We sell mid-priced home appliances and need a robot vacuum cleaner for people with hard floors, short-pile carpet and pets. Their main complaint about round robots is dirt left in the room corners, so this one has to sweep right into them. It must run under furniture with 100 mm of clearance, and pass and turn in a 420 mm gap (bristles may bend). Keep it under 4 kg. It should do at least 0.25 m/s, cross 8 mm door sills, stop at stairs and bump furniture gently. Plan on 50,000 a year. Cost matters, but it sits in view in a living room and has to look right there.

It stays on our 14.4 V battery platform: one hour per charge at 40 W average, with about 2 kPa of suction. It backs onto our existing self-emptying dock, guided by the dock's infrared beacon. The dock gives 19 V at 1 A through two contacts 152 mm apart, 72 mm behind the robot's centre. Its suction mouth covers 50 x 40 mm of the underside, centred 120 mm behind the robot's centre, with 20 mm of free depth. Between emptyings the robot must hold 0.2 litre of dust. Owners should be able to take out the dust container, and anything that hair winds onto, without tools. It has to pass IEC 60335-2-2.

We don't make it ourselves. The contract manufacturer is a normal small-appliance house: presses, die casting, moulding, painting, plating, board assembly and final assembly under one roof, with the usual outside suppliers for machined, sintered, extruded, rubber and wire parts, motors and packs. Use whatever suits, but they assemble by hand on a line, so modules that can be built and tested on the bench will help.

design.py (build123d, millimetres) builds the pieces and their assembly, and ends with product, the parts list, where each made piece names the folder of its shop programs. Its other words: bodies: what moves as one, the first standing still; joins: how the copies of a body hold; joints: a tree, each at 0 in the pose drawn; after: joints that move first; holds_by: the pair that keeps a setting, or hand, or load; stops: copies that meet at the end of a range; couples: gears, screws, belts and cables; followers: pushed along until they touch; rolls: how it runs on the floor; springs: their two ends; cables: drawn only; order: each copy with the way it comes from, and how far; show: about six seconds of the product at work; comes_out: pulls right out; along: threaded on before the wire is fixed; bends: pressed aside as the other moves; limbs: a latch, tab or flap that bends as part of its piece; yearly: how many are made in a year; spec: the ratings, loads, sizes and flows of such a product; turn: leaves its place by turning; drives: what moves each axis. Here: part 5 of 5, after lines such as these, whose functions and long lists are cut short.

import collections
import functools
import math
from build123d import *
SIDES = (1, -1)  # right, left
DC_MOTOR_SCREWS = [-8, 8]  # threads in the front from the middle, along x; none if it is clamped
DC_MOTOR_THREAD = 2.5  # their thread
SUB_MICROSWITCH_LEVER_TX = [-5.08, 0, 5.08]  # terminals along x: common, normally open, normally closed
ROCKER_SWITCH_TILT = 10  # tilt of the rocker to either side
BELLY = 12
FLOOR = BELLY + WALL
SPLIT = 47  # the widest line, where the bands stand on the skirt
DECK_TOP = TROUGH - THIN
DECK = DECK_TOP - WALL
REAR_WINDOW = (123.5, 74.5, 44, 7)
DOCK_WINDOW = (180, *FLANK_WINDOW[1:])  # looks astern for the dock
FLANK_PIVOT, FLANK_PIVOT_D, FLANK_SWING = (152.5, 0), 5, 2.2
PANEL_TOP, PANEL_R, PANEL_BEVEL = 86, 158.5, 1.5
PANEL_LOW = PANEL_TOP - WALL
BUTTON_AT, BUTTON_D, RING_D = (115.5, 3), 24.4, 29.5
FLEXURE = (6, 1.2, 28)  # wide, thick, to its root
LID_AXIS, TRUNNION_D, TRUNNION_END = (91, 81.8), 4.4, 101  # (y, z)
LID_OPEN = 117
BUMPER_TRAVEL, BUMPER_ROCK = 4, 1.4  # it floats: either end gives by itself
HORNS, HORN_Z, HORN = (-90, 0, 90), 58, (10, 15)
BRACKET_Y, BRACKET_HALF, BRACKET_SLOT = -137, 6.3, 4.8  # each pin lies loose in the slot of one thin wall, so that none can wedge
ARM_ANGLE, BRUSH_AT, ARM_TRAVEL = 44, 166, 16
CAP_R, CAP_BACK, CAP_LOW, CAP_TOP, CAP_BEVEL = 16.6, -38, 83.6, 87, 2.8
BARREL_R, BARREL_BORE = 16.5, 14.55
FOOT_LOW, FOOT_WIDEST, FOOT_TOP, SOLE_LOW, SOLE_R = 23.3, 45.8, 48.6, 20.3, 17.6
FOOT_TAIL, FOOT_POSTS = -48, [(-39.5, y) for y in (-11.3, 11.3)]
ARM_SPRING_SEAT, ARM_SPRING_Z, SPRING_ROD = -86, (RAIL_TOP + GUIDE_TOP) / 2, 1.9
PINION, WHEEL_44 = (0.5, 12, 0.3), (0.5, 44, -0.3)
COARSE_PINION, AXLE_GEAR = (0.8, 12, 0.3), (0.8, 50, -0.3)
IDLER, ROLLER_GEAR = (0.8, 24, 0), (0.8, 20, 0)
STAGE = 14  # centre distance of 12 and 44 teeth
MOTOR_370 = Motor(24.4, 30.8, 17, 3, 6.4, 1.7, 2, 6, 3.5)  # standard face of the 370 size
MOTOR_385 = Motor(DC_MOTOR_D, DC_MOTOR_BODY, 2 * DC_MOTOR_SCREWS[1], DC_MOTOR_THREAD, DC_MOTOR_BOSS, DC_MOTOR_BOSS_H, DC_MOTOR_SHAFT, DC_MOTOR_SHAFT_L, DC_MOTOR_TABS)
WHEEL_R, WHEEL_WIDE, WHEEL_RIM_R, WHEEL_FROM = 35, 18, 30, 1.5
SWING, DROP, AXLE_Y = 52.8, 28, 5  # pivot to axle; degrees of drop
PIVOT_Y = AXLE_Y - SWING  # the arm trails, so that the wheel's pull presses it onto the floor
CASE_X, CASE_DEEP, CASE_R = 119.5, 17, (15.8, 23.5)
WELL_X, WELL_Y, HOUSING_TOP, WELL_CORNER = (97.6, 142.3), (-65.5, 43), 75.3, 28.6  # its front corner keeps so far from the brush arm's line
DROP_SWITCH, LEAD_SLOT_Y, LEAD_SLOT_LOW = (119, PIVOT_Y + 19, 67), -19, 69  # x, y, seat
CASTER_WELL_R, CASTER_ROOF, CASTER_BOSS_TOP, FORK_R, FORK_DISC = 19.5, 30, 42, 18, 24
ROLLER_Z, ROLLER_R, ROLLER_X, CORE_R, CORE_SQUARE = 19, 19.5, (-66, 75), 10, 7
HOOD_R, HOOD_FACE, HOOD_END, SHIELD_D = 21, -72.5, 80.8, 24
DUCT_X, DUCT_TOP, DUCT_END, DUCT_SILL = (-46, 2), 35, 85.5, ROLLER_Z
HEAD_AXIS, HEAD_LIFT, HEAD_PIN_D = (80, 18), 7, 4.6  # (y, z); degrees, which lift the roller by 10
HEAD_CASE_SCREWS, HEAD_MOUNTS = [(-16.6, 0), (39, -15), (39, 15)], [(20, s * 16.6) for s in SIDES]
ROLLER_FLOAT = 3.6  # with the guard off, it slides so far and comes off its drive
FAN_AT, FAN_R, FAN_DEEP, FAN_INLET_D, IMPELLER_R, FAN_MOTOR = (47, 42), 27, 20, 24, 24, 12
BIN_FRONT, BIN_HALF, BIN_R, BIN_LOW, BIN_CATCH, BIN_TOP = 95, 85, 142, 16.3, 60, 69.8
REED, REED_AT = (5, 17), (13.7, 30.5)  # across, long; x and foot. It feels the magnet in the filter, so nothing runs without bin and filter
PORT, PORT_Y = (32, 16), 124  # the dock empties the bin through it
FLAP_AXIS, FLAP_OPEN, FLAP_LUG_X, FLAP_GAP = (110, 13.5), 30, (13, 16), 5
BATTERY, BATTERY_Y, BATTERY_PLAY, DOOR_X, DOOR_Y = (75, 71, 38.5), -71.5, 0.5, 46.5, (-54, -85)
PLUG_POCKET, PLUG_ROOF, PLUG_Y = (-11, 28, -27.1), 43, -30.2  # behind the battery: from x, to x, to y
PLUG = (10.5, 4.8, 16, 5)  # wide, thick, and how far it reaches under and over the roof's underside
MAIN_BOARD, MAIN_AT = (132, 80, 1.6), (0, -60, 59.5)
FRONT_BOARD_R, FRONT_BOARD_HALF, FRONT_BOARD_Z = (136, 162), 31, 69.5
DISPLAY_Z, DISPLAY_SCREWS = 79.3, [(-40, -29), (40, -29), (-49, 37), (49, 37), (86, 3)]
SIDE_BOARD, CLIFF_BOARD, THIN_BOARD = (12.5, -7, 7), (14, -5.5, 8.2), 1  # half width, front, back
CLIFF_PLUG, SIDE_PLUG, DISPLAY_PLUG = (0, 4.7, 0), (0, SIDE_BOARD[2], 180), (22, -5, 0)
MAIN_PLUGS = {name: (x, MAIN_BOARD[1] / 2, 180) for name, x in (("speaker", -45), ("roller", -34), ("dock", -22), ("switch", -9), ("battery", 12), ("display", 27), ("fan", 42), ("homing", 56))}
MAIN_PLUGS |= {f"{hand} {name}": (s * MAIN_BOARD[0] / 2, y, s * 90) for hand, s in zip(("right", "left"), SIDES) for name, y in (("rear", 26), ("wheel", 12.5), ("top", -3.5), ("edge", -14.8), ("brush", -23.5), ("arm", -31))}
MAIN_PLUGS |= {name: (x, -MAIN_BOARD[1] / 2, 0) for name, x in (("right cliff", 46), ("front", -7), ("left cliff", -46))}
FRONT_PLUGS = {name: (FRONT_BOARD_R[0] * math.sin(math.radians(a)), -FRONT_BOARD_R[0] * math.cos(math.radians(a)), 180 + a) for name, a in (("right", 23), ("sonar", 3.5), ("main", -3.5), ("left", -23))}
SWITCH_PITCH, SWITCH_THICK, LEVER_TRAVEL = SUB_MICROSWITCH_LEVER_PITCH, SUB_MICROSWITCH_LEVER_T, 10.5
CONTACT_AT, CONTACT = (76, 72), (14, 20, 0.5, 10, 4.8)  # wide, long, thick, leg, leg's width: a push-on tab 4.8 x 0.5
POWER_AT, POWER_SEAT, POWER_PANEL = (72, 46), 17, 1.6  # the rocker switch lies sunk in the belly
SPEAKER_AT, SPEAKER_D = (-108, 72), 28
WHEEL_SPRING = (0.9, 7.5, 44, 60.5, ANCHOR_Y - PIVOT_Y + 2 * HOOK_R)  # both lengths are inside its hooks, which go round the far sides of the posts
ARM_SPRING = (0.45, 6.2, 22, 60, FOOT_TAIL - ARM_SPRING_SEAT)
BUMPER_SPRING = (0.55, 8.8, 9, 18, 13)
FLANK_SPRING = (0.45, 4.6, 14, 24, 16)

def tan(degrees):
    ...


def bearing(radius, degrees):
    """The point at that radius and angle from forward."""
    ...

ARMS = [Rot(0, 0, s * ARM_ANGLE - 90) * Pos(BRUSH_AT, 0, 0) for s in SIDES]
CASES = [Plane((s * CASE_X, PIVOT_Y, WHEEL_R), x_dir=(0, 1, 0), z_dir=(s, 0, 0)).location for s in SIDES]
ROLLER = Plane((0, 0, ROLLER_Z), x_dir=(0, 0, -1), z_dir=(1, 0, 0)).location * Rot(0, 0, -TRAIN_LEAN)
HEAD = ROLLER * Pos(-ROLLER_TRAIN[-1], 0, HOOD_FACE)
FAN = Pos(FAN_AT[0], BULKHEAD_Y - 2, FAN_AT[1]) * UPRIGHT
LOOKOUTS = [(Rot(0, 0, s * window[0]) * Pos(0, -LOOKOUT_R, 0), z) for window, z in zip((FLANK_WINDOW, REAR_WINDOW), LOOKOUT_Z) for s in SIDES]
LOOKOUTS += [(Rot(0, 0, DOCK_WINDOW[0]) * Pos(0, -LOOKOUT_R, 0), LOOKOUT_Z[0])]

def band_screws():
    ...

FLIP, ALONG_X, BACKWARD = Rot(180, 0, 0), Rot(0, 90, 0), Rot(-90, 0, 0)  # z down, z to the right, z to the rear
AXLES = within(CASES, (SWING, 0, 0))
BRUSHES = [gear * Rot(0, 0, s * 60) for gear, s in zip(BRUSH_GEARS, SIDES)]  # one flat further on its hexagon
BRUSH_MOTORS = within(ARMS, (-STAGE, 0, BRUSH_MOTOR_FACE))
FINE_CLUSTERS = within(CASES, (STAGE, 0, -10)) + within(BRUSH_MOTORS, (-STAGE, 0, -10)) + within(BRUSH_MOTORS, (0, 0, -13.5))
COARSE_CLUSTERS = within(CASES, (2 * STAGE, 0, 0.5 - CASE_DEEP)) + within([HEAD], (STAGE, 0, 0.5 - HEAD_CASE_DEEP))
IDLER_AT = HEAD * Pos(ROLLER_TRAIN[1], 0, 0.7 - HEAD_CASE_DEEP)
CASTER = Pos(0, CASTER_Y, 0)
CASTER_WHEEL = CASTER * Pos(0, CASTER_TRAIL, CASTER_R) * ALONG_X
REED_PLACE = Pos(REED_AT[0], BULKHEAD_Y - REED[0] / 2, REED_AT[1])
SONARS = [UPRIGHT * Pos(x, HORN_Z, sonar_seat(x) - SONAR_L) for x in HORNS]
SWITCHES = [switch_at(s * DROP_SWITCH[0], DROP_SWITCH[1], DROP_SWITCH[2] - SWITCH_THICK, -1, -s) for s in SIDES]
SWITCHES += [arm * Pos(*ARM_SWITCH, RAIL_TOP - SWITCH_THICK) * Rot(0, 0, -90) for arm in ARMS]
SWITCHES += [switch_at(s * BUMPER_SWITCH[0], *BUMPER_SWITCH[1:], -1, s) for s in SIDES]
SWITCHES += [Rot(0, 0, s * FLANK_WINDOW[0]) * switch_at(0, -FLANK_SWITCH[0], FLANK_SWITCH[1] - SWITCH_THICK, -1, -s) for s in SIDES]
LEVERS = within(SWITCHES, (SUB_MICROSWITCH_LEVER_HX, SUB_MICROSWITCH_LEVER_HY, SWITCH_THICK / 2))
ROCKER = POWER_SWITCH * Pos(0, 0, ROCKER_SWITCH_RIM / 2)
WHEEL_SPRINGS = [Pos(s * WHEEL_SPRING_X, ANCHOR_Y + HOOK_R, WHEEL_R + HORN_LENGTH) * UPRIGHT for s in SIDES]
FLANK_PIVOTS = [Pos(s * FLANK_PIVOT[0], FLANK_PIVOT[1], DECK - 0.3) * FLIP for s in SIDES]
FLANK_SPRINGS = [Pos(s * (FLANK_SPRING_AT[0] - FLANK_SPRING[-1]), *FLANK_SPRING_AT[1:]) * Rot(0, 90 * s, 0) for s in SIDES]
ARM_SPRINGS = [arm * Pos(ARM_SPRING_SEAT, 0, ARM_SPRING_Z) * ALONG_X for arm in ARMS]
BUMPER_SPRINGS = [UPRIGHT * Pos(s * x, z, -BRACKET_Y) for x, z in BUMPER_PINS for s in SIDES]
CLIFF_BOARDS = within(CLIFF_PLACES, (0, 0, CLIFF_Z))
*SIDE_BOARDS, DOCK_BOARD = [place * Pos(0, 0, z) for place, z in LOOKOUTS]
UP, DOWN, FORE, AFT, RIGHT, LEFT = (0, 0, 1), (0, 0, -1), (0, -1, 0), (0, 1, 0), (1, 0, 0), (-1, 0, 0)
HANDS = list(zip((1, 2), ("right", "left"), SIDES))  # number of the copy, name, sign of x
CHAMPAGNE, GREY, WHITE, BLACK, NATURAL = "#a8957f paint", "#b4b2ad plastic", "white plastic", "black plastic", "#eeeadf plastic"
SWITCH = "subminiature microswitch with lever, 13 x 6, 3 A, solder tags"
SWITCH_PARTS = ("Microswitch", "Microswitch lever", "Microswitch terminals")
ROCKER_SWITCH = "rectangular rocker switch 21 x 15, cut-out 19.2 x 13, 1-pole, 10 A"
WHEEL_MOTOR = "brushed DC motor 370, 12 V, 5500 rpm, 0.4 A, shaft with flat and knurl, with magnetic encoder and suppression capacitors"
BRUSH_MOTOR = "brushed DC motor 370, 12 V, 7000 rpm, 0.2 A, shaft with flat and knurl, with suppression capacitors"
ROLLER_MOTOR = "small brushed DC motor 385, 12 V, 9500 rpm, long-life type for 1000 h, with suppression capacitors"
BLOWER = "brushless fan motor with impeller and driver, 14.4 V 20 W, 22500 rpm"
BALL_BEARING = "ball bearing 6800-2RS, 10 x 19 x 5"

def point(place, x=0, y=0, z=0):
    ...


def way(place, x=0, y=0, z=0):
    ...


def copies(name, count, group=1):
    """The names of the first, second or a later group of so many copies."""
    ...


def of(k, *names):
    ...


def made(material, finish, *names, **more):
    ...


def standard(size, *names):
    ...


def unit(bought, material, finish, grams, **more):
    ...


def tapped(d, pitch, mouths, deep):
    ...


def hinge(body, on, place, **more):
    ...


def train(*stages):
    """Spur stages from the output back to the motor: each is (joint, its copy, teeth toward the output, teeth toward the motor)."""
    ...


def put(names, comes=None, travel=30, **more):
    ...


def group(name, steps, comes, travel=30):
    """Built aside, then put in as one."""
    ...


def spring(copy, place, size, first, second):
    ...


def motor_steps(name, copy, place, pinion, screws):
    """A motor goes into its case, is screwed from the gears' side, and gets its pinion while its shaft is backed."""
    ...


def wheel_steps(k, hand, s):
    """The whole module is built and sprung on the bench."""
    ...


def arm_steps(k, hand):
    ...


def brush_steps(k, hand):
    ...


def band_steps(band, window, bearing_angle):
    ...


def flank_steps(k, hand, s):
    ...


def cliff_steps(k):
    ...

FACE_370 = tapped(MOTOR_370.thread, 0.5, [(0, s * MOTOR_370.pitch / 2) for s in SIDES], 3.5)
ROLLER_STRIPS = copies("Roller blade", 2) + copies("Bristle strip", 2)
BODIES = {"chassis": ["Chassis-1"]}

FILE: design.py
for k, hand, s in HANDS:
    BODIES |= {
        f"{hand} suspension": [*of(k, "Wheel gear case", "Wheel motor", "Striker pad"), f"{hand.title()} gear cover-1", *copies("Gear cover screw", 3, k), *copies("Wheel gear pin", 2, k), *copies("Wheel bush", 2, k), *copies("Motor screw", 2, k)],
        f"{hand} wheel": of(k, "Wheel axle", "Axle gear", "Wheel hub", "Tyre"),
        f"{hand} wheel second gear": of(k, "Coarse cluster gear"),
        f"{hand} wheel first gear": of(k, "Fine cluster gear"),
        f"{hand} wheel rotor": of(k, "Wheel motor shaft", "Motor pinion"),
        f"{hand} arm": [*of(k, "Arm foot", "Arm sole", "Arm barrel", "Arm cap", "Brush motor", "Long brush gear pin", "Short brush gear pin", "Brush bush", "Felt washer"), f"Striker pad-{k + 2}", *copies("Barrel screw", 2, k), *copies("Motor screw", 2, k + 2)],
        f"{hand} brush": [*of(k, "Brush gear", "Brush hub", "Brush screw"), *copies("Bristle tuft", 3, k)],
        f"{hand} brush second gear": of(k + 4, "Fine cluster gear"),
        f"{hand} brush first gear": of(k + 2, "Fine cluster gear"),
        f"{hand} brush rotor": [f"Brush motor shaft-{k}", f"Motor pinion-{k + 2}"],
        f"{hand} flank": [*of(1, f"{hand.title()} flank band", f"{hand.title()} flank skirt"), *of(k, "Flank window", "Flank washer", "Flank screw"), f"Striker pad-{k + 6}"],
    }
SENSED = [f"{hand} {what} switch" for what in ("drop", "arm", "bumper", "flank") for k, hand, s in HANDS]
BODIES |= {name: [f"Microswitch lever-{k}"] for k, name in enumerate(SENSED, 1)}
BODIES |= {
    "head": [
        *of(1, "Roller hood", "Duct floor", "Roller gear case", "Roller gear cover", "Roller motor", "Roller bearing", "Roller bearing block", "Roller guard", "Roller lip"),
        *copies("Roller cover screw", len(HEAD_CASE_SCREWS)), *copies("Roller case screw", 2), *copies("Roller motor screw", 2), *copies("Roller gear pin", 2), *copies("Roller bush", 2)],
    "roller": [*of(1, "Roller gear", "Roller bearing inner ring", "Roller core", "Roller drive cap", "Roller idle cap"), *ROLLER_STRIPS],
    "roller idler": ["Idler gear-1"],
    "roller first gear": ["Coarse cluster gear-3"],
    "roller rotor": ["Roller motor shaft-1", "Roller pinion-1"],
    "fan": ["Fan impeller-1"],
    "power switch": ["Power rocker-1"],
    "caster": of(1, "Caster fork", "Caster stem", "Caster axle"),
    "caster wheel": ["Caster wheel-1"],
    "bumper": [*of(1, "Bumper", "Bumper skirt", "Front window", "Receiver lens"), *copies("Ultrasonic transducer", 3), *copies("Transducer sleeve", 3), *copies("Bumper pin", 4), *copies("Striker pad", 2, 3)],
    "lid": ["Lid-1", "Lid magnet-1"],
    "bin": of(1, "Dust bin", "Bin cover", "Cover seal", "Filter", "Filter gasket", "Flap spring"),
    "flap": of(1, "Discharge flap", "Flap seal", "Flap pin"),
}

JOINTS, COUPLES, STOPS, JOINS = [], [], [], []
for k, hand, s in HANDS:
    swing, arm, flank, i = f"{hand} suspension", f"{hand} arm", f"{hand} flank", k - 1
    cover, housing, band = (f"{hand.title()} {name}-1" for name in ("gear cover", "wheel housing", "flank band"))
    JOINTS += [
        hinge(swing, "chassis", Pos(CASES[i].position) * ALONG_X * FLIP, range=[0, DROP], lifted=True),
        {"name": flank, "type": "hinge", "on": "chassis", "moves": flank, "at": point(FLANK_PIVOTS[i]), "axis": [0, 0, -s], "range": [0, FLANK_SWING]},
        *[hinge(f"{hand} wheel{what}", swing, Pos(place.position) * ALONG_X) for what, place in (("", AXLES[i]), (" second gear", COARSE_CLUSTERS[i]), (" first gear", FINE_CLUSTERS[i]), (" rotor", CASES[i]))],
        {"name": arm, "type": "slide", "on": "chassis", "moves": arm, "at": point(ARMS[i], FOOT_TAIL / 2, 0, ARM_SPRING_Z), "axis": way(ARMS[i], x=-1), "range": [0, ARM_TRAVEL]},
        *[hinge(f"{hand} brush{what}", arm, place) for what, place in (("", BRUSHES[i] * Pos(0, 0, FOOT_LOW)), (" second gear", FINE_CLUSTERS[i + 4]), (" first gear", FINE_CLUSTERS[i + 2]), (" rotor", BRUSH_MOTORS[i]))],
    ]
    COUPLES += train(
        (f"{hand} wheel", f"Axle gear-{k}", None, AXLE_GEAR),
        (f"{hand} wheel second gear", f"Coarse cluster gear-{k}", COARSE_PINION, WHEEL_44),
        (f"{hand} wheel first gear", f"Fine cluster gear-{k}", PINION, WHEEL_44),
        (f"{hand} wheel rotor", f"Motor pinion-{k}", PINION, None),
    )
    COUPLES += train(
        (f"{hand} brush", f"Brush gear-{k}", None, WHEEL_44),
        (f"{hand} brush second gear", f"Fine cluster gear-{k + 4}", PINION, WHEEL_44),
        (f"{hand} brush first gear", f"Fine cluster gear-{k + 2}", PINION, WHEEL_44),
        (f"{hand} brush rotor", f"Motor pinion-{k + 2}", PINION, None),
    )
    STOPS += [{"joint": swing, "at": 0, "between": [f"Wheel gear case-{k}", housing]}, {"joint": swing, "at": DROP, "between": [cover, housing]}]
    STOPS += [{"joint": arm, "at": end, "between": of(k, "Arm foot", "Arm guide")} for end in (0, ARM_TRAVEL)]
    STOPS += [{"joint": flank, "at": 0, "between": [band, "Upper frame-1"]}, {"joint": flank, "at": FLANK_SWING, "between": [f"{hand.title()} flank skirt-1", "Chassis-1"]}]
    JOINS += [[bush_copy, seat, "press"] for bush_copy, seat in zip(copies("Wheel bush", 2, k), (f"Wheel gear case-{k}", cover))]
    JOINS += [[name, f"Wheel gear case-{k}", "press"] for name in copies("Wheel gear pin", 2, k)]
    JOINS += [[*of(k, name, "Wheel axle"), "press"] for name in ("Axle gear", "Wheel hub")]
    JOINS += [[*of(k, name, "Arm foot"), "press"] for name in ("Brush bush", "Long brush gear pin", "Short brush gear pin")]
    JOINS += [[f"Brush hub-{k}", name, "overmould"] for name in copies("Bristle tuft", 3, k)]
    JOINS += [
        [*of(k, "Tyre", "Wheel hub"), "overmould"],
        [*of(k, "Motor pinion", "Wheel motor shaft"), "press"],
        [f"Motor pinion-{k + 2}", f"Brush motor shaft-{k}", "press"],
        [*of(k, "Arm sole", "Arm foot"), "weld"],  # by ultrasound; its energy director isn't drawn
        [*of(k, "Arm cap", "Arm barrel"), "snap"],
        [*of(k, "Brush hub", "Brush screw"), "snap"],  # the screw stays in the gear
        [f"Charge contact-{k}", "Chassis-1", "stake"],  # one leg is folded over the floor
        *[[f"Striker pad-{k + 2 * n}", carrier, "glue"] for n, carrier in enumerate((cover, f"Arm foot-{k}", "Bumper skirt-1", band))],
        [f"Bumper pin-{k}", "Bumper-1", "press"],
        [f"Bumper pin-{k + 2}", "Bumper skirt-1", "press"],
        [f"{hand.title()} flank skirt-1", band, "weld"],  # by ultrasound, on faces kept free of paint
        [f"Flank window-{k}", band, "glue"],
        [f"Rear window-{k}", f"{hand.title()} rear band-1", "glue"],
    ]


def course(d, runs):
    """Points and directions along runs of (body, corners), bent to four diameters; from one run to the next it hangs free."""
    for body, corners in runs:
        corners = [Vector(*corner) for corner in corners]
        ways = [(b - a).normalized() for a, b in zip(corners, corners[1:])]
        yield body, corners[0], ways[0]
        for corner, before, after in zip(corners[1:], ways, ways[1:]):
            half = before.get_angle(after) / 2
            reach = max(4.2 * d, 4) * tan(half)
            yield body, corner - before * reach, before
            if half > 20:
                yield body, corner + (after - before).normalized() * reach * tan(half / 2), (before + after).normalized()
            yield body, corner + after * reach, after
        yield body, corners[-1], ways[-1]


def cable(d, colour, points):
    return {"d": d, "finish": colour + " plastic", "through": [[body, [round(v, 2) for v in at], [round(v, 3) for v in along]] for body, at, along in points]}


def lead(d, colour, *runs):
    return cable(d, colour, course(d, runs))


def twin(d, colours, terminals, *runs, crossed=False):
    """Two leads side by side; if they have terminals, they part for them at the end of their course. Crossed, they change sides there, one over the other."""
    points, side = list(course(d, runs)), None
    cores = {s: [] for s in SIDES}
    for body, at, along in points:
        side = (along.cross(Vector(UP)) if side is None else side - along * side.dot(along)).normalized()
        apart = side.cross(along) if crossed and body == runs[-1][0] else side
        for s in SIDES:
            cores[s].append((body, at + apart * (s * 0.52 * d), along))
    for s, end in zip(SIDES, sorted((Vector(*terminal) for terminal in terminals), key=lambda end: -end.dot(side), reverse=crossed)):
        chord = (end - cores[s][-1][1]).normalized()
        cores[s].append((body, end, chord * 2 * chord.dot(along) - along))
    return [cable(d, colour, cores[s]) for s, colour in zip(SIDES, colours)]


def from_socket(board, plug, thick, reach, beside=0, high=2.3):
    """Two corners: in a socket's mouth, and straight ahead of it."""
    mouth = board * Pos(*plug[:2], thick + high) * Rot(0, 0, plug[2])
    return [point(mouth, beside), point(mouth, beside, -reach)]


def from_main(name, reach, beside=0, high=2.3):
    return from_socket(Pos(*MAIN_AT), MAIN_PLUGS[name], MAIN_BOARD[2], reach, beside, high)


def from_front(name, reach, beside=0):
    return from_socket(Pos(0, 0, FRONT_BOARD_Z), FRONT_PLUGS[name], MAIN_BOARD[2], reach, beside)


def to_small(board, plug, reach):
    return from_socket(board, plug, THIN_BOARD, reach)[::-1]


def from_above(board, plug, reach, high=5.2):
    """Two corners: over an upright socket, and in its mouth."""
    return [point(board, *plug[:2], high + z) for z in (reach, 0)]


def fixed(*corners):
    return "chassis", corners


def poles(place, apart, y=0, z=0):
    return [point(place, s * apart / 2, y, z) for s in SIDES]


def switch_tags(k):
    """Common and normally open."""
    return [point(SWITCHES[k], x, -4.6, SWITCH_THICK / 2) for x in SUB_MICROSWITCH_LEVER_TX[:2]]


def motor_tags(place, size):
    return poles(place * Rot(0, 0, 90), 0.66 * size.can, z=size.length + 0.7 * size.tags)


def sonar_lead(k, *corners):
    return twin(0.9, SIGNAL, poles(SONARS[k], 5, z=-2.5), fixed(*corners), ("bumper", [point(SONARS[k], z=z) for z in (-9, -8)]))


def pack_loop(n):
    """A core of the battery's own lead, which hangs in the pocket and lets the pack come out before it is unplugged."""
    x, low, back = 20.5 - 2.5 * n, 17.6 + 2 * n, PACK_REAR + 7.7
    return (3 * n, PLUG_Y, PLUG_LOW), (3 * n, PLUG_Y, low), (x, back, low), (x, back, 38), (x, PACK_REAR, 38)


def brush_runs(k, hand, s):
    """A brush motor's leads are taped down on the main board's corner; from there they lie in a wide loop over the board, which rolls as the arm slides."""
    arm, (x, y), (low, high) = ARMS[k - 1], ARM_LOOP_AT, ARM_LOOP_Z
    taped = [point(arm, along, s * (y - ARM_LOOP_R), MAIN_AT[2] + MAIN_BOARD[2] + z) for along, z in ARM_LOOP_TAPE]
    bight = lambda a: point(arm, x - bearing(ARM_LOOP_R, a)[0], s * (y + bearing(ARM_LOOP_R, a)[1]), low + (high - low) * a / 180)
    notch = [point(arm, -STAGE - BARREL_R + along, 0, DECK - 0.5) for along in (-1, 3)]
    free = [*[[bight(a - 5), bight(a + 5)] for a in (45, 90, 135, 180)], notch]
    return [fixed(*from_main(f"{hand} brush", 6), (s * 72, -104, 68), *taped), *[(f"{hand} arm", corners) for corners in free]]


# The runs of the cables
# Each loom serves one module and ends in a keyed plug; it is taped to the walls that it passes, and sleeved where it is soldered. These aren't drawn
POWER, SIGNAL = ("red", "black"), ("white", "yellow")
LOOM = ("orange", "green")  # twisted cores: supply and ground, and the signals
ALLEY, OUTER_ALLEY, FRONT_ALLEY = WELL_X[0] - 4.8, WELL_X[1] + 6.5, WELL_Y[0] - 6.5  # round the wheel housings
ARM_LOOP_AT, ARM_LOOP_R, ARM_LOOP_Z = (-70, -11), 15, (65, 72)  # the slack loop in the brush motor's leads, in the right arm's frame: centre, radius, and from and to what height it climbs
ARM_LOOP_TAPE = ((-47, 0.9), (-60, 1.5))  # the stretch ahead of it that is taped down: x, and height over the main board
CONTACT_LEG = (CONTACT_AT[1] - CONTACT[1] / 2, BELLY + CONTACT[3] - CONTACT[2])
PACK_REAR, PLUG_LOW, PLUG_TOP = BATTERY_Y + BATTERY[1] / 2, PLUG_ROOF - PLUG[2], PLUG_ROOF + PLUG[3]
BATTERY_CORES = [(1.8, "red", -1), (0.9, "yellow", 0), (1.8, "black", 1)]
SWITCH_TABS = Pos(POWER_AT[0] + 3.5, POWER_AT[1], POWER_SEAT + 20)
FAN_PLUG, SPEAKER_TAGS = FAN * Pos(0, 16.5, FAN_DEEP + FAN_MOTOR), Pos(SPEAKER_AT[0], SPEAKER_AT[1] - 9, FLOOR + 3.1)
REED_TOP, DISPLAY_MOUTH = REED_PLACE * Pos(0, 0, REED[1]), Pos(*DISPLAY_PLUG[:2], DISPLAY_Z - 6)
CABLES = [
    *[lead(d, colour, fixed(*from_main("battery", 12, -3.96 * n, 4.5), (3 * n, -8, 55.8), (3 * n, PLUG_Y, 55.8), (3 * n, PLUG_Y, PLUG_TOP))) for d, colour, n in BATTERY_CORES],
    *[lead(d, colour, fixed(*pack_loop(n))) for d, colour, n in BATTERY_CORES],
    *twin(1.8, ("red", "red"), poles(SWITCH_TABS, 7), fixed(*from_main("switch", 20, high=4.5), (20, 22, 58), point(SWITCH_TABS, 0, -8, 21), point(SWITCH_TABS, z=9))),
    lead(1.4, "red", fixed(*from_main("dock", 14, 2.5, 3), (-14, 30, 62), (-14, 58, 52), (-CONTACT_AT[0], CONTACT_LEG[0], 46), (-CONTACT_AT[0], *CONTACT_LEG))),
    lead(1.4, "black", fixed(*from_main("dock", 14, -2.5, 3), (0, 26, 52), (68, 52, 46), (CONTACT_AT[0], CONTACT_LEG[0], 36), (CONTACT_AT[0], *CONTACT_LEG))),
    *twin(1.4, POWER, motor_tags(HEAD, MOTOR_385), fixed(*from_main("roller", 10, high=3), (-14, 2, 64), (-6, 12, 60)), ("head", [point(HEAD, z=MOTOR_385.length + z) for z in (17, 15)])),
    *twin(1.4, POWER, poles(FAN_PLUG, 2), fixed(*from_main("fan", 25, -4), point(FAN_PLUG, -1, z=18), point(FAN_PLUG, -1, z=8))),
    lead(1.2, "blue", fixed(*from_main("fan", 25), point(FAN_PLUG, -3.5, z=18), point(FAN_PLUG, -3.5))),
    *twin(0.9, SIGNAL, poles(REED_TOP, 2), fixed(*from_main("fan", 25, 4), (36, 44, 54), point(REED_TOP, 0, -22, 6), point(REED_TOP, z=6), point(REED_TOP, z=1.5))),
    *twin(0.9, SIGNAL, poles(SPEAKER_TAGS, 5), fixed(*from_main("speaker", 11), (-ALLEY, -9, 60), (-ALLEY, 54, 60), point(SPEAKER_TAGS, z=30), point(SPEAKER_TAGS, z=8))),
    *twin(1.2, LOOM, [], fixed(*from_main("front", 10), *from_front("main", 10)[::-1])),
    *sonar_lead(1, *from_front("sonar", 9), (4, -124, HORN_Z), (0, -138, HORN_Z)),
    # The looms of the top lie in loops, so that it lifts by 80 and is unplugged at the main board
    *twin(1.2, LOOM, [], fixed(*from_main("display", 68), (14, 48, 67), point(DISPLAY_MOUTH, z=-6.3), point(DISPLAY_MOUTH))),
    *twin(0.9, LOOM, [], fixed(*from_main("homing", 9), (67, -6, 68), (67, 42, 71), (79, 42, 71), (79, 4, 71), (ALLEY - 3, 4, 71), (ALLEY - 3, 50, 68), (96, 76, 64), (96, 110, 62),
                               *[(*bearing(BIN_R + 5, a), 62) for a in (152, 166)], *to_small(DOCK_BOARD, SIDE_PLUG, 4.6))),
]
for k, hand, s in HANDS:
    i, arm, swing = k - 1, ARMS[k - 1], f"{hand} suspension"
    socket, tags = Pos(s * (CASE_X + MOTOR_370.length + 4.2), PIVOT_Y, WHEEL_R + 10), Pos(s * (DROP_SWITCH[0] + 2.5), LEAD_SLOT_Y, DROP_SWITCH[2])
    round_housing = lambda z, by=0: [(s * (96 - by), FRONT_ALLEY - by, z), (s * (OUTER_ALLEY + by), FRONT_ALLEY - by, z)]
    loop = lambda beside, z: [*from_main(f"{hand} top", 8, beside * s), (s * 74, -14, z - 2), (s * 84, -14, z)]
    CABLES += [
        *twin(1.2, POWER, poles(socket * Pos(0, -4, 0) * Rot(0, 0, 90), 2), fixed(*from_main(f"{hand} wheel", 10, -6), *round_housing(52.4), (s * 149, -65, 56.5)), (swing, [point(socket, 0, -5, 7), point(socket, 0, -4, 4)])),
        lead(2, "grey", fixed(*from_main(f"{hand} wheel", 14), *round_housing(54.6), (s * 152, -62, 58)), (swing, [point(socket, 0, 1.5, 1), point(socket, 0, 2)])),
        *twin(0.9, SIGNAL, switch_tags(i), fixed(*from_main(f"{hand} wheel", 18, 6), *round_housing(56.4, -2), (s * 147, -45, 71), (s * 150, LEAD_SLOT_Y, 71), point(tags, 8 * s, 0, 4), point(tags, 0, 2, 1.5), point(tags, 0, -1.5, -1))),
        *twin(0.9, LOOM, [], fixed(*from_main(f"{hand} edge", 12), *round_housing(50.4, 1), (s * 149, -40, 52), *from_above(CLIFF_BOARDS[i + 2], CLIFF_PLUG, 20))),
        *twin(0.9, LOOM, [], fixed(*loop(0, 69.5), (s * 84, FRONT_ALLEY - 1, 68), *to_small(SIDE_BOARDS[i], SIDE_PLUG, 10))),
        *twin(0.9, SIGNAL, switch_tags(i + 6), fixed(*loop(-2.5, 71.5), (s * 84, FRONT_ALLEY - 1, 71.5), (s * 112, FRONT_ALLEY - 1, 71.5), (s * 121, FRONT_ALLEY - 1, 71.5))),
        *twin(0.9, LOOM, [], fixed(*loop(2.5, 73.5), (s * 84, -52, 73.5), (s * ALLEY, -52, 73.5), (s * ALLEY, WELL_Y[1] + 10, 73.5), *to_small(SIDE_BOARDS[i + 2], SIDE_PLUG, 14))),
        *twin(0.9, LOOM, [], fixed(*from_main(f"{hand} cliff", 12), (s * 42, -132, 54), *from_above(CLIFF_BOARDS[i], CLIFF_PLUG, 19))),
        *twin(0.9, LOOM, [], fixed(*from_main(f"{hand} rear", 12), (s * ALLEY, -20, 64), (s * ALLEY, WELL_Y[1] + 9, 64), *from_above(CLIFF_BOARDS[i + 4], CLIFF_PLUG, 20))),
        *twin(1.2, POWER, motor_tags(BRUSH_MOTORS[i], MOTOR_370), *brush_runs(k, hand, s), crossed=s < 0),
        *twin(0.9, SIGNAL, switch_tags(i + 2), fixed(*from_main(f"{hand} arm", 7), (s * 71, -80, 53), point(arm, -96, 0, 53), point(arm, -96, 0, 31), point(arm, -78, 3, 31), point(arm, -78, 13.5, 31), point(arm, -78, 13.5, 35.5))),
        *twin(0.9, SIGNAL, switch_tags(i + 4), fixed(*from_front(hand, 9), (s * 44.5, -119, 42), (s * 44.5, -126, 42))),
        *sonar_lead(1 + s, *from_front("sonar", 24, -2.5 * s), (s * 26, -107, 67), (s * 52, -107, 67), (s * 74, -117, HORN_Z)),
    ]

product = {
    "name": "Robot vacuum cleaner",
    "yearly": 50000,
    "pieces": {
        **made("PC-ABS", GREY, "Chassis", "Bumper skirt", "Right flank skirt", "Left flank skirt", "Battery cover", "Roller guard", "Bin cover"),
        **made("PA6", GREY, "Arm foot", "Arm sole", "Wheel hub"),  # they bear the oil of the bushes
        **made("PC-ABS", CHAMPAGNE, "Bumper", "Right flank band", "Left flank band", "Right rear band", "Left rear band", "Rear rim"),
        **made("PC-ABS", WHITE, "Upper frame", "Lid", "Start button"),
        **made("ABS", "chrome", "Arm cap", "Button ring"),
        **made("PC-ABS", "#3a3a3c paint", "Arm barrel"),
        **made("PC-ABS", BLACK, "Right wheel housing", "Left wheel housing", "Roller hood", "Duct floor", "Bulkhead", "Roller core", "Clock mask", "Cliff hood", "Eye shroud"),
        **made("PC", WHITE, "Top panel"),  # clear, and printed white on its back, thinly where the clock shines through
        **made("PC", BLACK, "Front window", "Flank window", "Rear window", "Cliff window"),
        **made("PC", "clear", "Receiver lens", "Dust bin"),
        **made("PA6-GF30", BLACK, "Wheel gear case", "Right gear cover", "Left gear cover", "Roller gear case", "Roller gear cover"),
        **made("acetal (POM)", NATURAL, "Motor pinion", "Fine cluster gear", "Brush gear", "Axle gear", "Idler gear", "Arm guide", "Pivot cap", "Caster fork", "Roller drive cap", "Roller idle cap"),
        **made("PA6", NATURAL, "Coarse cluster gear", "Roller gear", "Caster wheel", "Roller bearing block", "Discharge flap"),
        **made("TPU", GREY, "Brush hub"),
        **made("TPU", "dark grey rubber", "Tyre", "Roller blade"),
        **made("rubber EPDM", "black rubber", "Roller lip"),
        **made("foam", "black foam", "Duct gasket", "Fan gasket", "Bin gasket", "Filter gasket", "Cover seal", "Flap seal", "Striker pad"),
        **made("felt", "grey felt", "Felt washer"),
        **made("stainless steel 303", "stainless steel", "Wheel axle"),
        **made("brass C360", "brass", "Roller pinion"),
        **made("cold-heading steel C10C", "zinc steel", "Caster stem", "Bumper pin"),
        **made("phosphor bronze", "nickel", "Charge contact", set=True),
        **made("stainless steel 304", "stainless steel", "Wheel spring", "Arm spring", "Bumper spring", "Flank spring", "Stem clip"),
        **made("FR4", "green", "Main board", "Front board", "Display board", "Cliff board", "Side board", "Dock board"),
        **standard("TAPPING 2.9x9.5", "Frame screw", "Guide screw", "Housing screw", "Battery cover screw", "Stem clip screw"),
        **standard("TAPPING 2.2x6.5", "Barrel screw", "Brush screw", "Gear cover screw", "Roller cover screw", "Roller case screw", "Fan screw", "Hook screw", "Pivot cap screw"),
        **standard("TAPPING 2.2x6.5", "Band screw", "Flank screw", "Main board screw", "Front board screw", "Display board screw", "Cliff board screw", "Side board screw"),
        **standard("TAPPING 1.7x10", "Switch screw"),
        **standard("ISO7045 M3x5", "Motor screw"),  # both kinds of motor screw have a locking patch
        **standard("ISO7045 M2.5x5", "Roller motor screw"),
        **standard("ISO7089 M3", "Hook washer", "Flank washer"),
        **standard("ISO2338 2x18", "Wheel gear pin"),
        **standard("ISO2338 2x16", "Roller gear pin", "Long brush gear pin"),
        **standard("ISO2338 3x20", "Caster axle"),
        **standard("ISO2338 2x32", "Flap pin"),
        **standard("MAGNET 5x2", "Lid magnet"),
        "Fan washer": unit("large washer M3, 3.2 x 9 x 0.8, ISO 7093", "steel", "zinc steel", 0.35),
        "Short brush gear pin": unit("knurled pin 2 x 12", "stainless steel 303", "stainless steel", 0.3),
        "Wheel bush": unit("sintered bronze bush 5 x 9 x 5", "sintered bronze SINT-A50, oil-soaked", "bronze", 1.45),
        "Brush bush": unit("sintered bronze bush 6 x 10 x 6", "sintered bronze SINT-A50, oil-soaked", "bronze", 2),
        "Roller bush": unit("sintered bronze bush 4 x 8 x 4", "sintered bronze SINT-A50, oil-soaked", "bronze", 1),
        "Roller bearing": unit(BALL_BEARING, "bearing steel 100Cr6", "steel", 3.7),
        "Roller bearing inner ring": unit(BALL_BEARING, "bearing steel 100Cr6", "steel", 1.6),
        "Wheel motor": unit(WHEEL_MOTOR, "steel", "zinc steel", 58, threads=FACE_370),
        "Wheel motor shaft": unit(WHEEL_MOTOR, "steel", "steel", 0.8),
        "Brush motor": unit(BRUSH_MOTOR, "steel", "zinc steel", 51, threads=FACE_370),
        "Brush motor shaft": unit(BRUSH_MOTOR, "steel", "steel", 0.8),
        "Roller motor": unit(ROLLER_MOTOR, "steel", "zinc steel", 75.2, threads=tapped(DC_MOTOR_THREAD, 0.45, [(x, 0) for x in DC_MOTOR_SCREWS], -3)),
        "Roller motor shaft": unit(ROLLER_MOTOR, "steel", "steel", 0.48),
        "Suction fan": unit(BLOWER, "PBT", BLACK, 150),
        "Fan impeller": unit(BLOWER, "PBT", BLACK, 15),
        "Fan grommet": unit("rubber grommet for an 8 mm hole, 8 x 5, 1.5 mm panel", "rubber", "black rubber", 0.5, flexible=True),
        "Filter": unit("pleated filter cartridge 56 x 44 x 11, with mesh screen and magnet", "paper", "white", 11),
        "Filter switch": unit("moulded reed switch 5 x 17, normally open, with leads", "PA66", BLACK, 0.8),
        "Battery": unit("lithium-ion pack 14.4 V 4400 mAh, 8 cells 18650, with protection circuit and thermistor", "lithium-ion cells", "blue plastic", 400),
        "Battery connector": unit("wire-to-wire connector with latch, panel mount, 3 poles, pitch 3, 8.5 A", "PA66", BLACK, 1.5),
        "Microswitch": unit(SWITCH, "pbt", BLACK, 0.45),
        "Microswitch terminals": unit(SWITCH, "brass", "silver-plated", 0.066),
        "Microswitch lever": unit(SWITCH, "stainless steel 301", "stainless steel", 0.1),
        "Power switch": unit(ROCKER_SWITCH, "pa66", BLACK, 3),
        "Power rocker": unit(ROCKER_SWITCH, "pa66", BLACK, 1),
        "Speaker": unit("mylar loudspeaker 28, 8 ohm, 0.5 W", "steel", "zinc steel", 5),
        "Ultrasonic transducer": unit("open ultrasonic transducer 40 kHz, 10 x 7", "aluminium", "aluminium", 0.7),
        "Transducer sleeve": unit("silicone sleeve 10 x 12.5 x 7", "silicone", "black rubber", 0.4),
        "Touch pad": unit("conductive foam pad 12 x 4", "foam", "grey foam", 0.1),

        "Bristle tuft": unit("nylon bristle tuft, 0.2 filaments, 73 long", "nylon bristles", "#b9b4ab plastic", 0.6, flexible=True),
        "Bristle strip": unit("nylon strip brush with dovetail back, 13 high, 141 long", "nylon bristles", "dark grey plastic", 3, flexible=True),
        "Flap spring": unit("torsion spring 0.8 x 4.4, 10 coils", "stainless steel 304", "stainless steel", 0.5, flexible=True),
    },
    "bodies": BODIES,
    "joins": [
        *JOINS,
        *[[f"Transducer sleeve-{k}", other, "press"] for k in (1, 2, 3) for other in ("Bumper-1", f"Ultrasonic transducer-{k}")],
        *[[*of(k, "Cliff hood", "Cliff board"), "glue"] for k in range(1, 7)],
        *[[name, f"Cliff hood-{k}", "glue"] for k in range(1, 7) for name in copies("Cliff window", 2, k)],
        *[[*pair, "glue"] for pair in zip(copies("Eye shroud", 8), copies("Side board", 4) + ["Front board-1"] * 4)],
        *[[name, "Roller gear case-1", "press"] for name in (*copies("Roller gear pin", 2), "Roller bearing-1")],
        *[[name, "Display board-1", "glue"] for name in copies("Touch pad", 3)],
        *[[f"{name} gasket-1", "Bulkhead-1", "glue"] for name in ("Duct", "Fan", "Bin")],
        *[[*of(1, *pair), "press"] for pair in (
            ("Caster stem", "Caster fork"), ("Roller bush", "Roller gear cover"), ("Roller gear", "Roller bearing inner ring"),
            ("Roller drive cap", "Roller core"), ("Roller idle cap", "Roller core"), ("Flap pin", "Discharge flap"), ("Start button", "Upper frame"))],
        # The panel, the gaskets and the pads are held by double-sided tape
        *[[*of(1, *pair), "glue"] for pair in (
            ("Front window", "Bumper"), ("Receiver lens", "Bumper"), ("Top panel", "Upper frame"), ("Button ring", "Top panel"), ("Lid magnet", "Lid"), ("Filter switch", "Bulkhead"), ("Cover seal", "Bin cover"),
            ("Speaker", "Chassis"), ("Clock mask", "Display board"), ("Roller lip", "Roller guard"), ("Flap seal", "Discharge flap"), ("Filter gasket", "Filter"))],
        *[[*of(1, *pair), "snap"] for pair in (("Roller guard", "Roller hood"), ("Caster axle", "Caster fork"), ("Bin cover", "Dust bin"), ("Power switch", "Chassis"), ("Battery connector", "Chassis"))],
        ["Lid magnet-2", "Upper frame-1", "glue"],
        ["Flank window-3", "Rear rim-1", "glue"],
        ["Roller bush-2", "Roller bearing block-1", "press"],
        ["Duct floor-1", "Roller hood-1", "weld"],  # by ultrasound; its energy director isn't drawn
        ["Roller pinion-1", "Roller motor shaft-1", "press"],
        ["Bumper skirt-1", "Bumper-1", "weld"],  # by ultrasound, on faces kept free of paint; its energy director isn't drawn
    ],
    "joints": [
        *JOINTS,
        *[hinge(name, "chassis", place, range=[-LEVER_TRAVEL, 0]) for name, place in zip(SENSED, LEVERS)],
        hinge("power switch", "chassis", ROCKER * BACKWARD, range=[-2 * ROCKER_SWITCH_TILT, 0], holds_by=["Power switch-1", "Power rocker-1"]),
        hinge("head", "chassis", Pos(sum(DUCT_X) / 2, *HEAD_AXIS) * ALONG_X * FLIP, range=[0, HEAD_LIFT], holds_by="load"),  # carpet and sills lift it, and its weight brings it back
        *[hinge(name, "head", place) for name, place in (("roller", ROLLER), ("roller idler", IDLER_AT), ("roller first gear", COARSE_CLUSTERS[2]), ("roller rotor", HEAD))],
        hinge("fan", "chassis", FAN),
        hinge("caster", "chassis", CASTER * Pos(0, 0, CASTER_ROOF)),
        hinge("caster wheel", "caster", CASTER_WHEEL),
        {"name": "bumper", "type": "turn-slide", "on": "chassis", "moves": "bumper", "at": [0, BRACKET_Y, SPLIT], "axis": AFT, "about": UP,
         "range": {"slide": [0, BUMPER_TRAVEL], "turn": [-BUMPER_ROCK, BUMPER_ROCK]}, "after": {"bumper.slide": BUMPER_TRAVEL / 2}},
        hinge("lid", "chassis", Pos(0, *LID_AXIS) * ALONG_X, range=[0, LID_OPEN], holds_by="hand"),  # magnets keep it shut; open, it leans past centre on its stop
        {"name": "bin", "type": "slide", "on": "chassis", "moves": "bin", "at": [0, PORT_Y, BIN_LOW], "axis": UP, "range": [0, 80], "comes_out": True, "holds_by": "hand", "after": {"lid": LID_OPEN}},
        hinge("flap", "bin", Pos(0, *FLAP_AXIS) * Rot(0, -90, 0), range=[0, FLAP_OPEN]),  # the dock's suction opens it
    ],
    "stops": [
        *STOPS,
        {"joint": "bumper.slide", "at": 0, "between": ["Bumper pin-1", "Chassis-1"]},
        {"joint": "bumper.slide", "at": BUMPER_TRAVEL, "between": ["Bumper skirt-1", "Chassis-1"]},
        {"joint": "head", "at": 0, "between": ["Roller hood-1", "Chassis-1"]},
        {"joint": "head", "at": HEAD_LIFT, "between": ["Roller hood-1", "Upper frame-1"]},
        {"joint": "lid", "at": 0, "between": ["Lid-1", "Upper frame-1"]},
        {"joint": "lid", "at": LID_OPEN, "between": ["Lid-1", "Top panel-1"]},
        {"joint": "bin", "at": 0, "between": ["Dust bin-1", "Chassis-1"]},
        {"joint": "flap", "at": FLAP_OPEN, "between": ["Discharge flap-1", "Dust bin-1"]},
    ],
    "couples": COUPLES + train(
        ("roller", "Roller gear-1", None, ROLLER_GEAR),
        ("roller idler", "Idler gear-1", IDLER, IDLER),
        ("roller first gear", "Coarse cluster gear-3", COARSE_PINION, WHEEL_44),
        ("roller rotor", "Roller pinion-1", PINION, None),
    ),
    "followers": [{"joint": name, "between": of(k, "Microswitch lever", "Striker pad"), "toward": 1} for k, name in enumerate(SENSED, 1)],
    "limbs": [{"name": "start button", "of": "Start button-1", "box": [[-RING_D / 2, -RING_D / 2, DECK_TOP], [RING_D / 2, FLEXURE[2] - 2, PANEL_TOP + 1]], "at": [0, FLEXURE[2] - 2, PANEL_LOW - 0.7], "axis": RIGHT, "range": [0, 1]}],
    "springs": [
        *[spring(f"Wheel spring-{k}", WHEEL_SPRINGS[k - 1], WHEEL_SPRING, "chassis", f"{hand} suspension") for k, hand, s in HANDS],
        *[spring(f"Arm spring-{k}", ARM_SPRINGS[k - 1], ARM_SPRING, "chassis", f"{hand} arm") for k, hand, s in HANDS],
        *[spring(f"Flank spring-{k}", FLANK_SPRINGS[k - 1], FLANK_SPRING, "chassis", f"{hand} flank") for k, hand, s in HANDS],
        *[spring(f"Bumper spring-{k}", place, BUMPER_SPRING, "chassis", "bumper") for k, place in enumerate(BUMPER_SPRINGS, 1)],
        {"copy": "Flap spring-1", "from": ["bin", [-3.9, FLAP_AXIS[0] - 6.5, BIN_LOW - 0.3]], "to": ["flap", [3.9, FLAP_AXIS[0] + 10, FLAP_AXIS[1] - 0.4]]},
    ],
    "bends": [
        *[[name, f"Tyre-{k}"] for k in (1, 2) for name in copies("Bristle tuft", 3, k)],  # a hanging wheel brushes their tips
        *[of(k, "Striker pad", part) for k in range(1, len(SENSED) + 1) for part in ("Microswitch lever", "Microswitch")],  # the foam gives once the switch is made
        *[of(1, "Duct gasket", name) for name in ("Roller hood", "Duct floor")],
    ],
    # Rails, all made on the Main board:
    #   14.4 V, 3 A in use and 5.5 A with every drive at its limit: Battery (red and black, 0.75 mm2; yellow for its thermistor), its 8.5 A connector,
    #     10 A plugs, 6.3 A fuse, Power switch, which cuts every drive. The brushed motors get 12 V from it, by chopping.
    #   3.3 V, 0.5 A: step-down converter AP63203, fed by a diode each from the switched battery and from the dock. It feeds the controllers, sensors,
    #     lamps and the voice, and all the other boards. The clock has a crystal, and a small regulator of its own ahead of the switch.
    #   19 V, 1 A: from the dock by the Charge contacts (red, black). A BQ24650 charges by itself, even a flat pack: 1 A up to 16.76 V, from 0 to 45 C.
    # Loads, each with its driver or input and its cable:
    #   Wheel motors, limited to 0.8 A, and their encoders: a DRV8871 bridge and a timer each; red and black, and grey with 4 cores.
    #   Brush motors, limited to 0.4 A: an AO3400A, a diode and a shunt each; red and black, crossed at the left motor's tags, so that the brushes turn against each other.
    #   Roller motor, limited to 2 A and stopped when it jams: an AO3400A, a diode, a 1 W shunt and a 1.25 A resettable fuse; red and black.
    #   Suction fan, 1.4 A: its own driver, with a speed input and a counter; red and black, and blue with 2 cores.
    #   Drop, arm, flank and filter switches: inputs of the Main board. Bumper switches: through the Front board. White and yellow.
    #   Cliff boards and Side boards: a flashed lamp and an analogue input each. Dock board: two beacon receivers. Orange and green, 2 + 2 cores.
    #   Ultrasonic transducers: one sends, two listen, on the Front board; Speaker: amplifier PAM8302. White and yellow.
    #   Front board, and Display board with the start and stop button: I2C; orange and green, 2 + 4 cores, pin 1 to pin 1.
    "cables": CABLES,
    "rolls": {"along": FORE, "wheels": [["right wheel", "Tyre-1"], ["left wheel", "Tyre-2"], ["caster wheel", "Caster wheel-1"]]},
    "drives": [
        *[{"joint": f"{hand} wheel", "by": of(k, "Wheel motor", "Wheel motor shaft"), "rated": 0.15, "peak": 0.5, "speed": 480} for k, hand, s in HANDS],
        *[{"joint": f"{hand} brush", "by": of(k, "Brush motor", "Brush motor shaft"), "rated": 0.04, "peak": 0.2, "speed": 780} for k, hand, s in HANDS],
        {"joint": "roller", "by": ["Roller motor-1", "Roller motor shaft-1"], "rated": 0.04, "peak": 0.2, "speed": 7800},
        {"joint": "fan", "by": ["Suction fan-1", "Fan impeller-1"], "rated": 0.006, "peak": 0.012, "speed": 135000},
    ],
    "order": [
        put("Chassis-1"),
        put(copies("Charge contact", 2), DOWN),
        put(["Power switch-1", "Power rocker-1"], DOWN),
        put("Battery connector-1", DOWN, 45),
        put("Speaker-1", UP, 60),
        *[step for k in range(1, 7) for step in cliff_steps(k)],
        put(copies("Cliff board screw", 6), UP, 60),
        *[put(of(k, *SWITCH_PARTS), UP, 50) for k in (5, 6)],
        put(copies("Switch screw", 2, 3), UP, 50),
        *group("swivel caster", [put("Caster fork-1"), put("Caster stem-1", DOWN), *group("wheel on axle", [put("Caster wheel-1"), put("Caster axle-1", RIGHT)], DOWN)], DOWN, 40),
        put("Stem clip-1", path=[[6, 0, 0], [0, 0, 40]]),
        put("Stem clip screw-1", UP, 40),
        *group("roller head", [
            put("Roller gear case-1"),
            put(["Roller bearing-1", "Roller bearing inner ring-1"], LEFT),
            put(copies("Roller gear pin", 2), LEFT),
            *motor_steps("Roller motor", 1, HEAD, "Roller pinion-1", copies("Roller motor screw", 2)),
            put(["Coarse cluster gear-3", "Roller gear-1"], LEFT),
            put("Idler gear-1", LEFT),
            *group("roller gear cover", [put("Roller gear cover-1"), put("Roller bush-1", RIGHT)], LEFT),
            put(copies("Roller cover screw", len(HEAD_CASE_SCREWS)), LEFT),
            *group("hood with duct", [put("Roller hood-1"), put("Duct floor-1", DOWN)], RIGHT, 50),
            put(copies("Roller case screw", 2), LEFT),
        ], UP, 70),
        *group("fan and bulkhead", [
            put("Bulkhead-1"),
            put(["Duct gasket-1", "Fan gasket-1", "Filter switch-1"], FORE),
            put("Bin gasket-1", AFT),
            *group("fan on grommets", [put(["Suction fan-1", "Fan impeller-1"]), put(copies("Fan grommet", 3), FORE)], FORE),
            put(copies("Fan washer", 3), FORE, 45),
            put(copies("Fan screw", 3), FORE, 45),
        ], UP, 70),
        *[step for k, hand, s in HANDS for step in wheel_steps(k, hand, s)],
        *[step for k, hand, s in HANDS for step in arm_steps(k, hand)],
        *group("front bumper", [
            put("Bumper-1"),
            put("Bumper skirt-1", DOWN),
            put(copies("Striker pad", 2, 3), AFT),
            put("Front window-1", FORE),
            put("Receiver lens-1", DOWN, 12),
            put(copies("Transducer sleeve", 3), AFT),
            put(copies("Ultrasonic transducer", 3), AFT),
            put(copies("Bumper spring", 4), AFT),
            put(copies("Bumper pin", 4), AFT),
        ], UP, 80),
        {"group": "front board with shrouds", "steps": [put("Front board-1"), put(copies("Eye shroud", 4, 2), UP, 10)]},
        put("@front board with shrouds", path=[[0, 0, 1.5], [0, 16, 0], [0, 0, 30]]),
        put(copies("Front board screw", 4), UP),
        put("Main board-1", UP),
        put(copies("Main board screw", 4), UP),
        *group("bin with filter", [
            put("Dust bin-1"),
            *group("flap with seal", [put("Discharge flap-1"), put("Flap seal-1", UP)], DOWN),
            put("Flap spring-1", DOWN),
            put("Flap pin-1", RIGHT, 35),
            *group("filter with gasket", [put("Filter-1"), put("Filter gasket-1", FORE)], UP, 55),
            *group("cover with seal", [put("Bin cover-1"), put("Cover seal-1", DOWN)], UP),
        ], UP, 80),
        *group("top", [
            put("Upper frame-1"),
            *[put(of(k, *SWITCH_PARTS), DOWN) for k in (7, 8)],
            put(copies("Switch screw", 2, 4), DOWN),
            *[step for k in (1, 2, 3, 4) for step in group(f"side sensor {k}", [put(f"Side board-{k}"), put(f"Eye shroud-{k}", UP, 10)], DOWN)],
            put("Dock board-1", DOWN),
            put(copies("Side board screw", len(LOOKOUTS)), DOWN),
            put("Lid magnet-2", UP),
            *[step for k, hand, s in HANDS for step in flank_steps(k, hand, s)],
            *[step for k, hand, s in HANDS for step in band_steps(f"{hand.title()} rear band", f"Rear window-{k}", s * REAR_WINDOW[0])],
            *band_steps("Rear rim", "Flank window-3", DOCK_WINDOW[0]),
            put(copies("Band screw", len(band_screws())), DOWN),
            put("Display board-1", UP),
            put([*copies("Display board screw", len(DISPLAY_SCREWS)), *copies("Touch pad", 3), "Clock mask-1", "Start button-1"], UP),
            *group("lid with magnet", [put("Lid-1"), put("Lid magnet-1", DOWN)], UP),
            put("Top panel-1", UP),
            put("Button ring-1", UP),
        ], UP, 70),
        put(copies("Frame screw", 8), DOWN, 60),
        put(copies("Arm cap", 2), UP),
        {"group": "roller brush", "steps": [
            put("Roller core-1"),
            put(ROLLER_STRIPS, RIGHT, 155),
            put("Roller drive cap-1", LEFT),
            put("Roller idle cap-1", RIGHT),
            *group("block with bush", [put("Roller bearing block-1"), put("Roller bush-2", LEFT)], RIGHT),
        ]},
        put("@roller brush", path=[[ROLLER_FLOAT, 0, 0], [0, 0, -45]]),
        *group("guard with lip", [put("Roller guard-1"), put("Roller lip-1", DOWN)], DOWN),
        put("Battery-1", DOWN, 50),
        put("Battery cover-1", DOWN),
        put(copies("Battery cover screw", 4), DOWN),
        *[step for k, hand, s in HANDS for step in brush_steps(k, hand)],
    ],
    "show": [
        {"light": True, "seconds": 0.4},
        {"move": {"roll": 200, "right brush": -720, "left brush": 720, "roller": 1440, "fan": -3600}, "seconds": 2.2, "steady": True},
        {"move": {"bumper.slide": BUMPER_TRAVEL, "right arm": ARM_TRAVEL, "left arm": ARM_TRAVEL, "right flank": FLANK_SWING, "head": HEAD_LIFT, "right brush": -900, "left brush": 900}, "seconds": 0.6},
        {"move": {"roll": 0, "bumper.slide": 0, "right arm": 0, "left arm": 0, "right flank": 0, "head": 0, "right brush": -1440, "left brush": 1440, "roller": 2880, "fan": -7200}, "seconds": 1.6},
        {"move": {"lid": LID_OPEN}, "seconds": 0.8},
        {"move": {"bin": 70}, "seconds": 0.8},
    ],
    "spec": {
        "size": [None, None, CAP_TOP], "grams": 3300, "volts": 14.4, "watts": 40, "run_hours": 1,
        "flows": [{"of": "air", "bar": 0.02, "in": [sum(DUCT_X) / 2, HOOD_R + 6, ROLLER_Z + 5], "out": point(FAN, 0, 0, 3)}],
    },
}
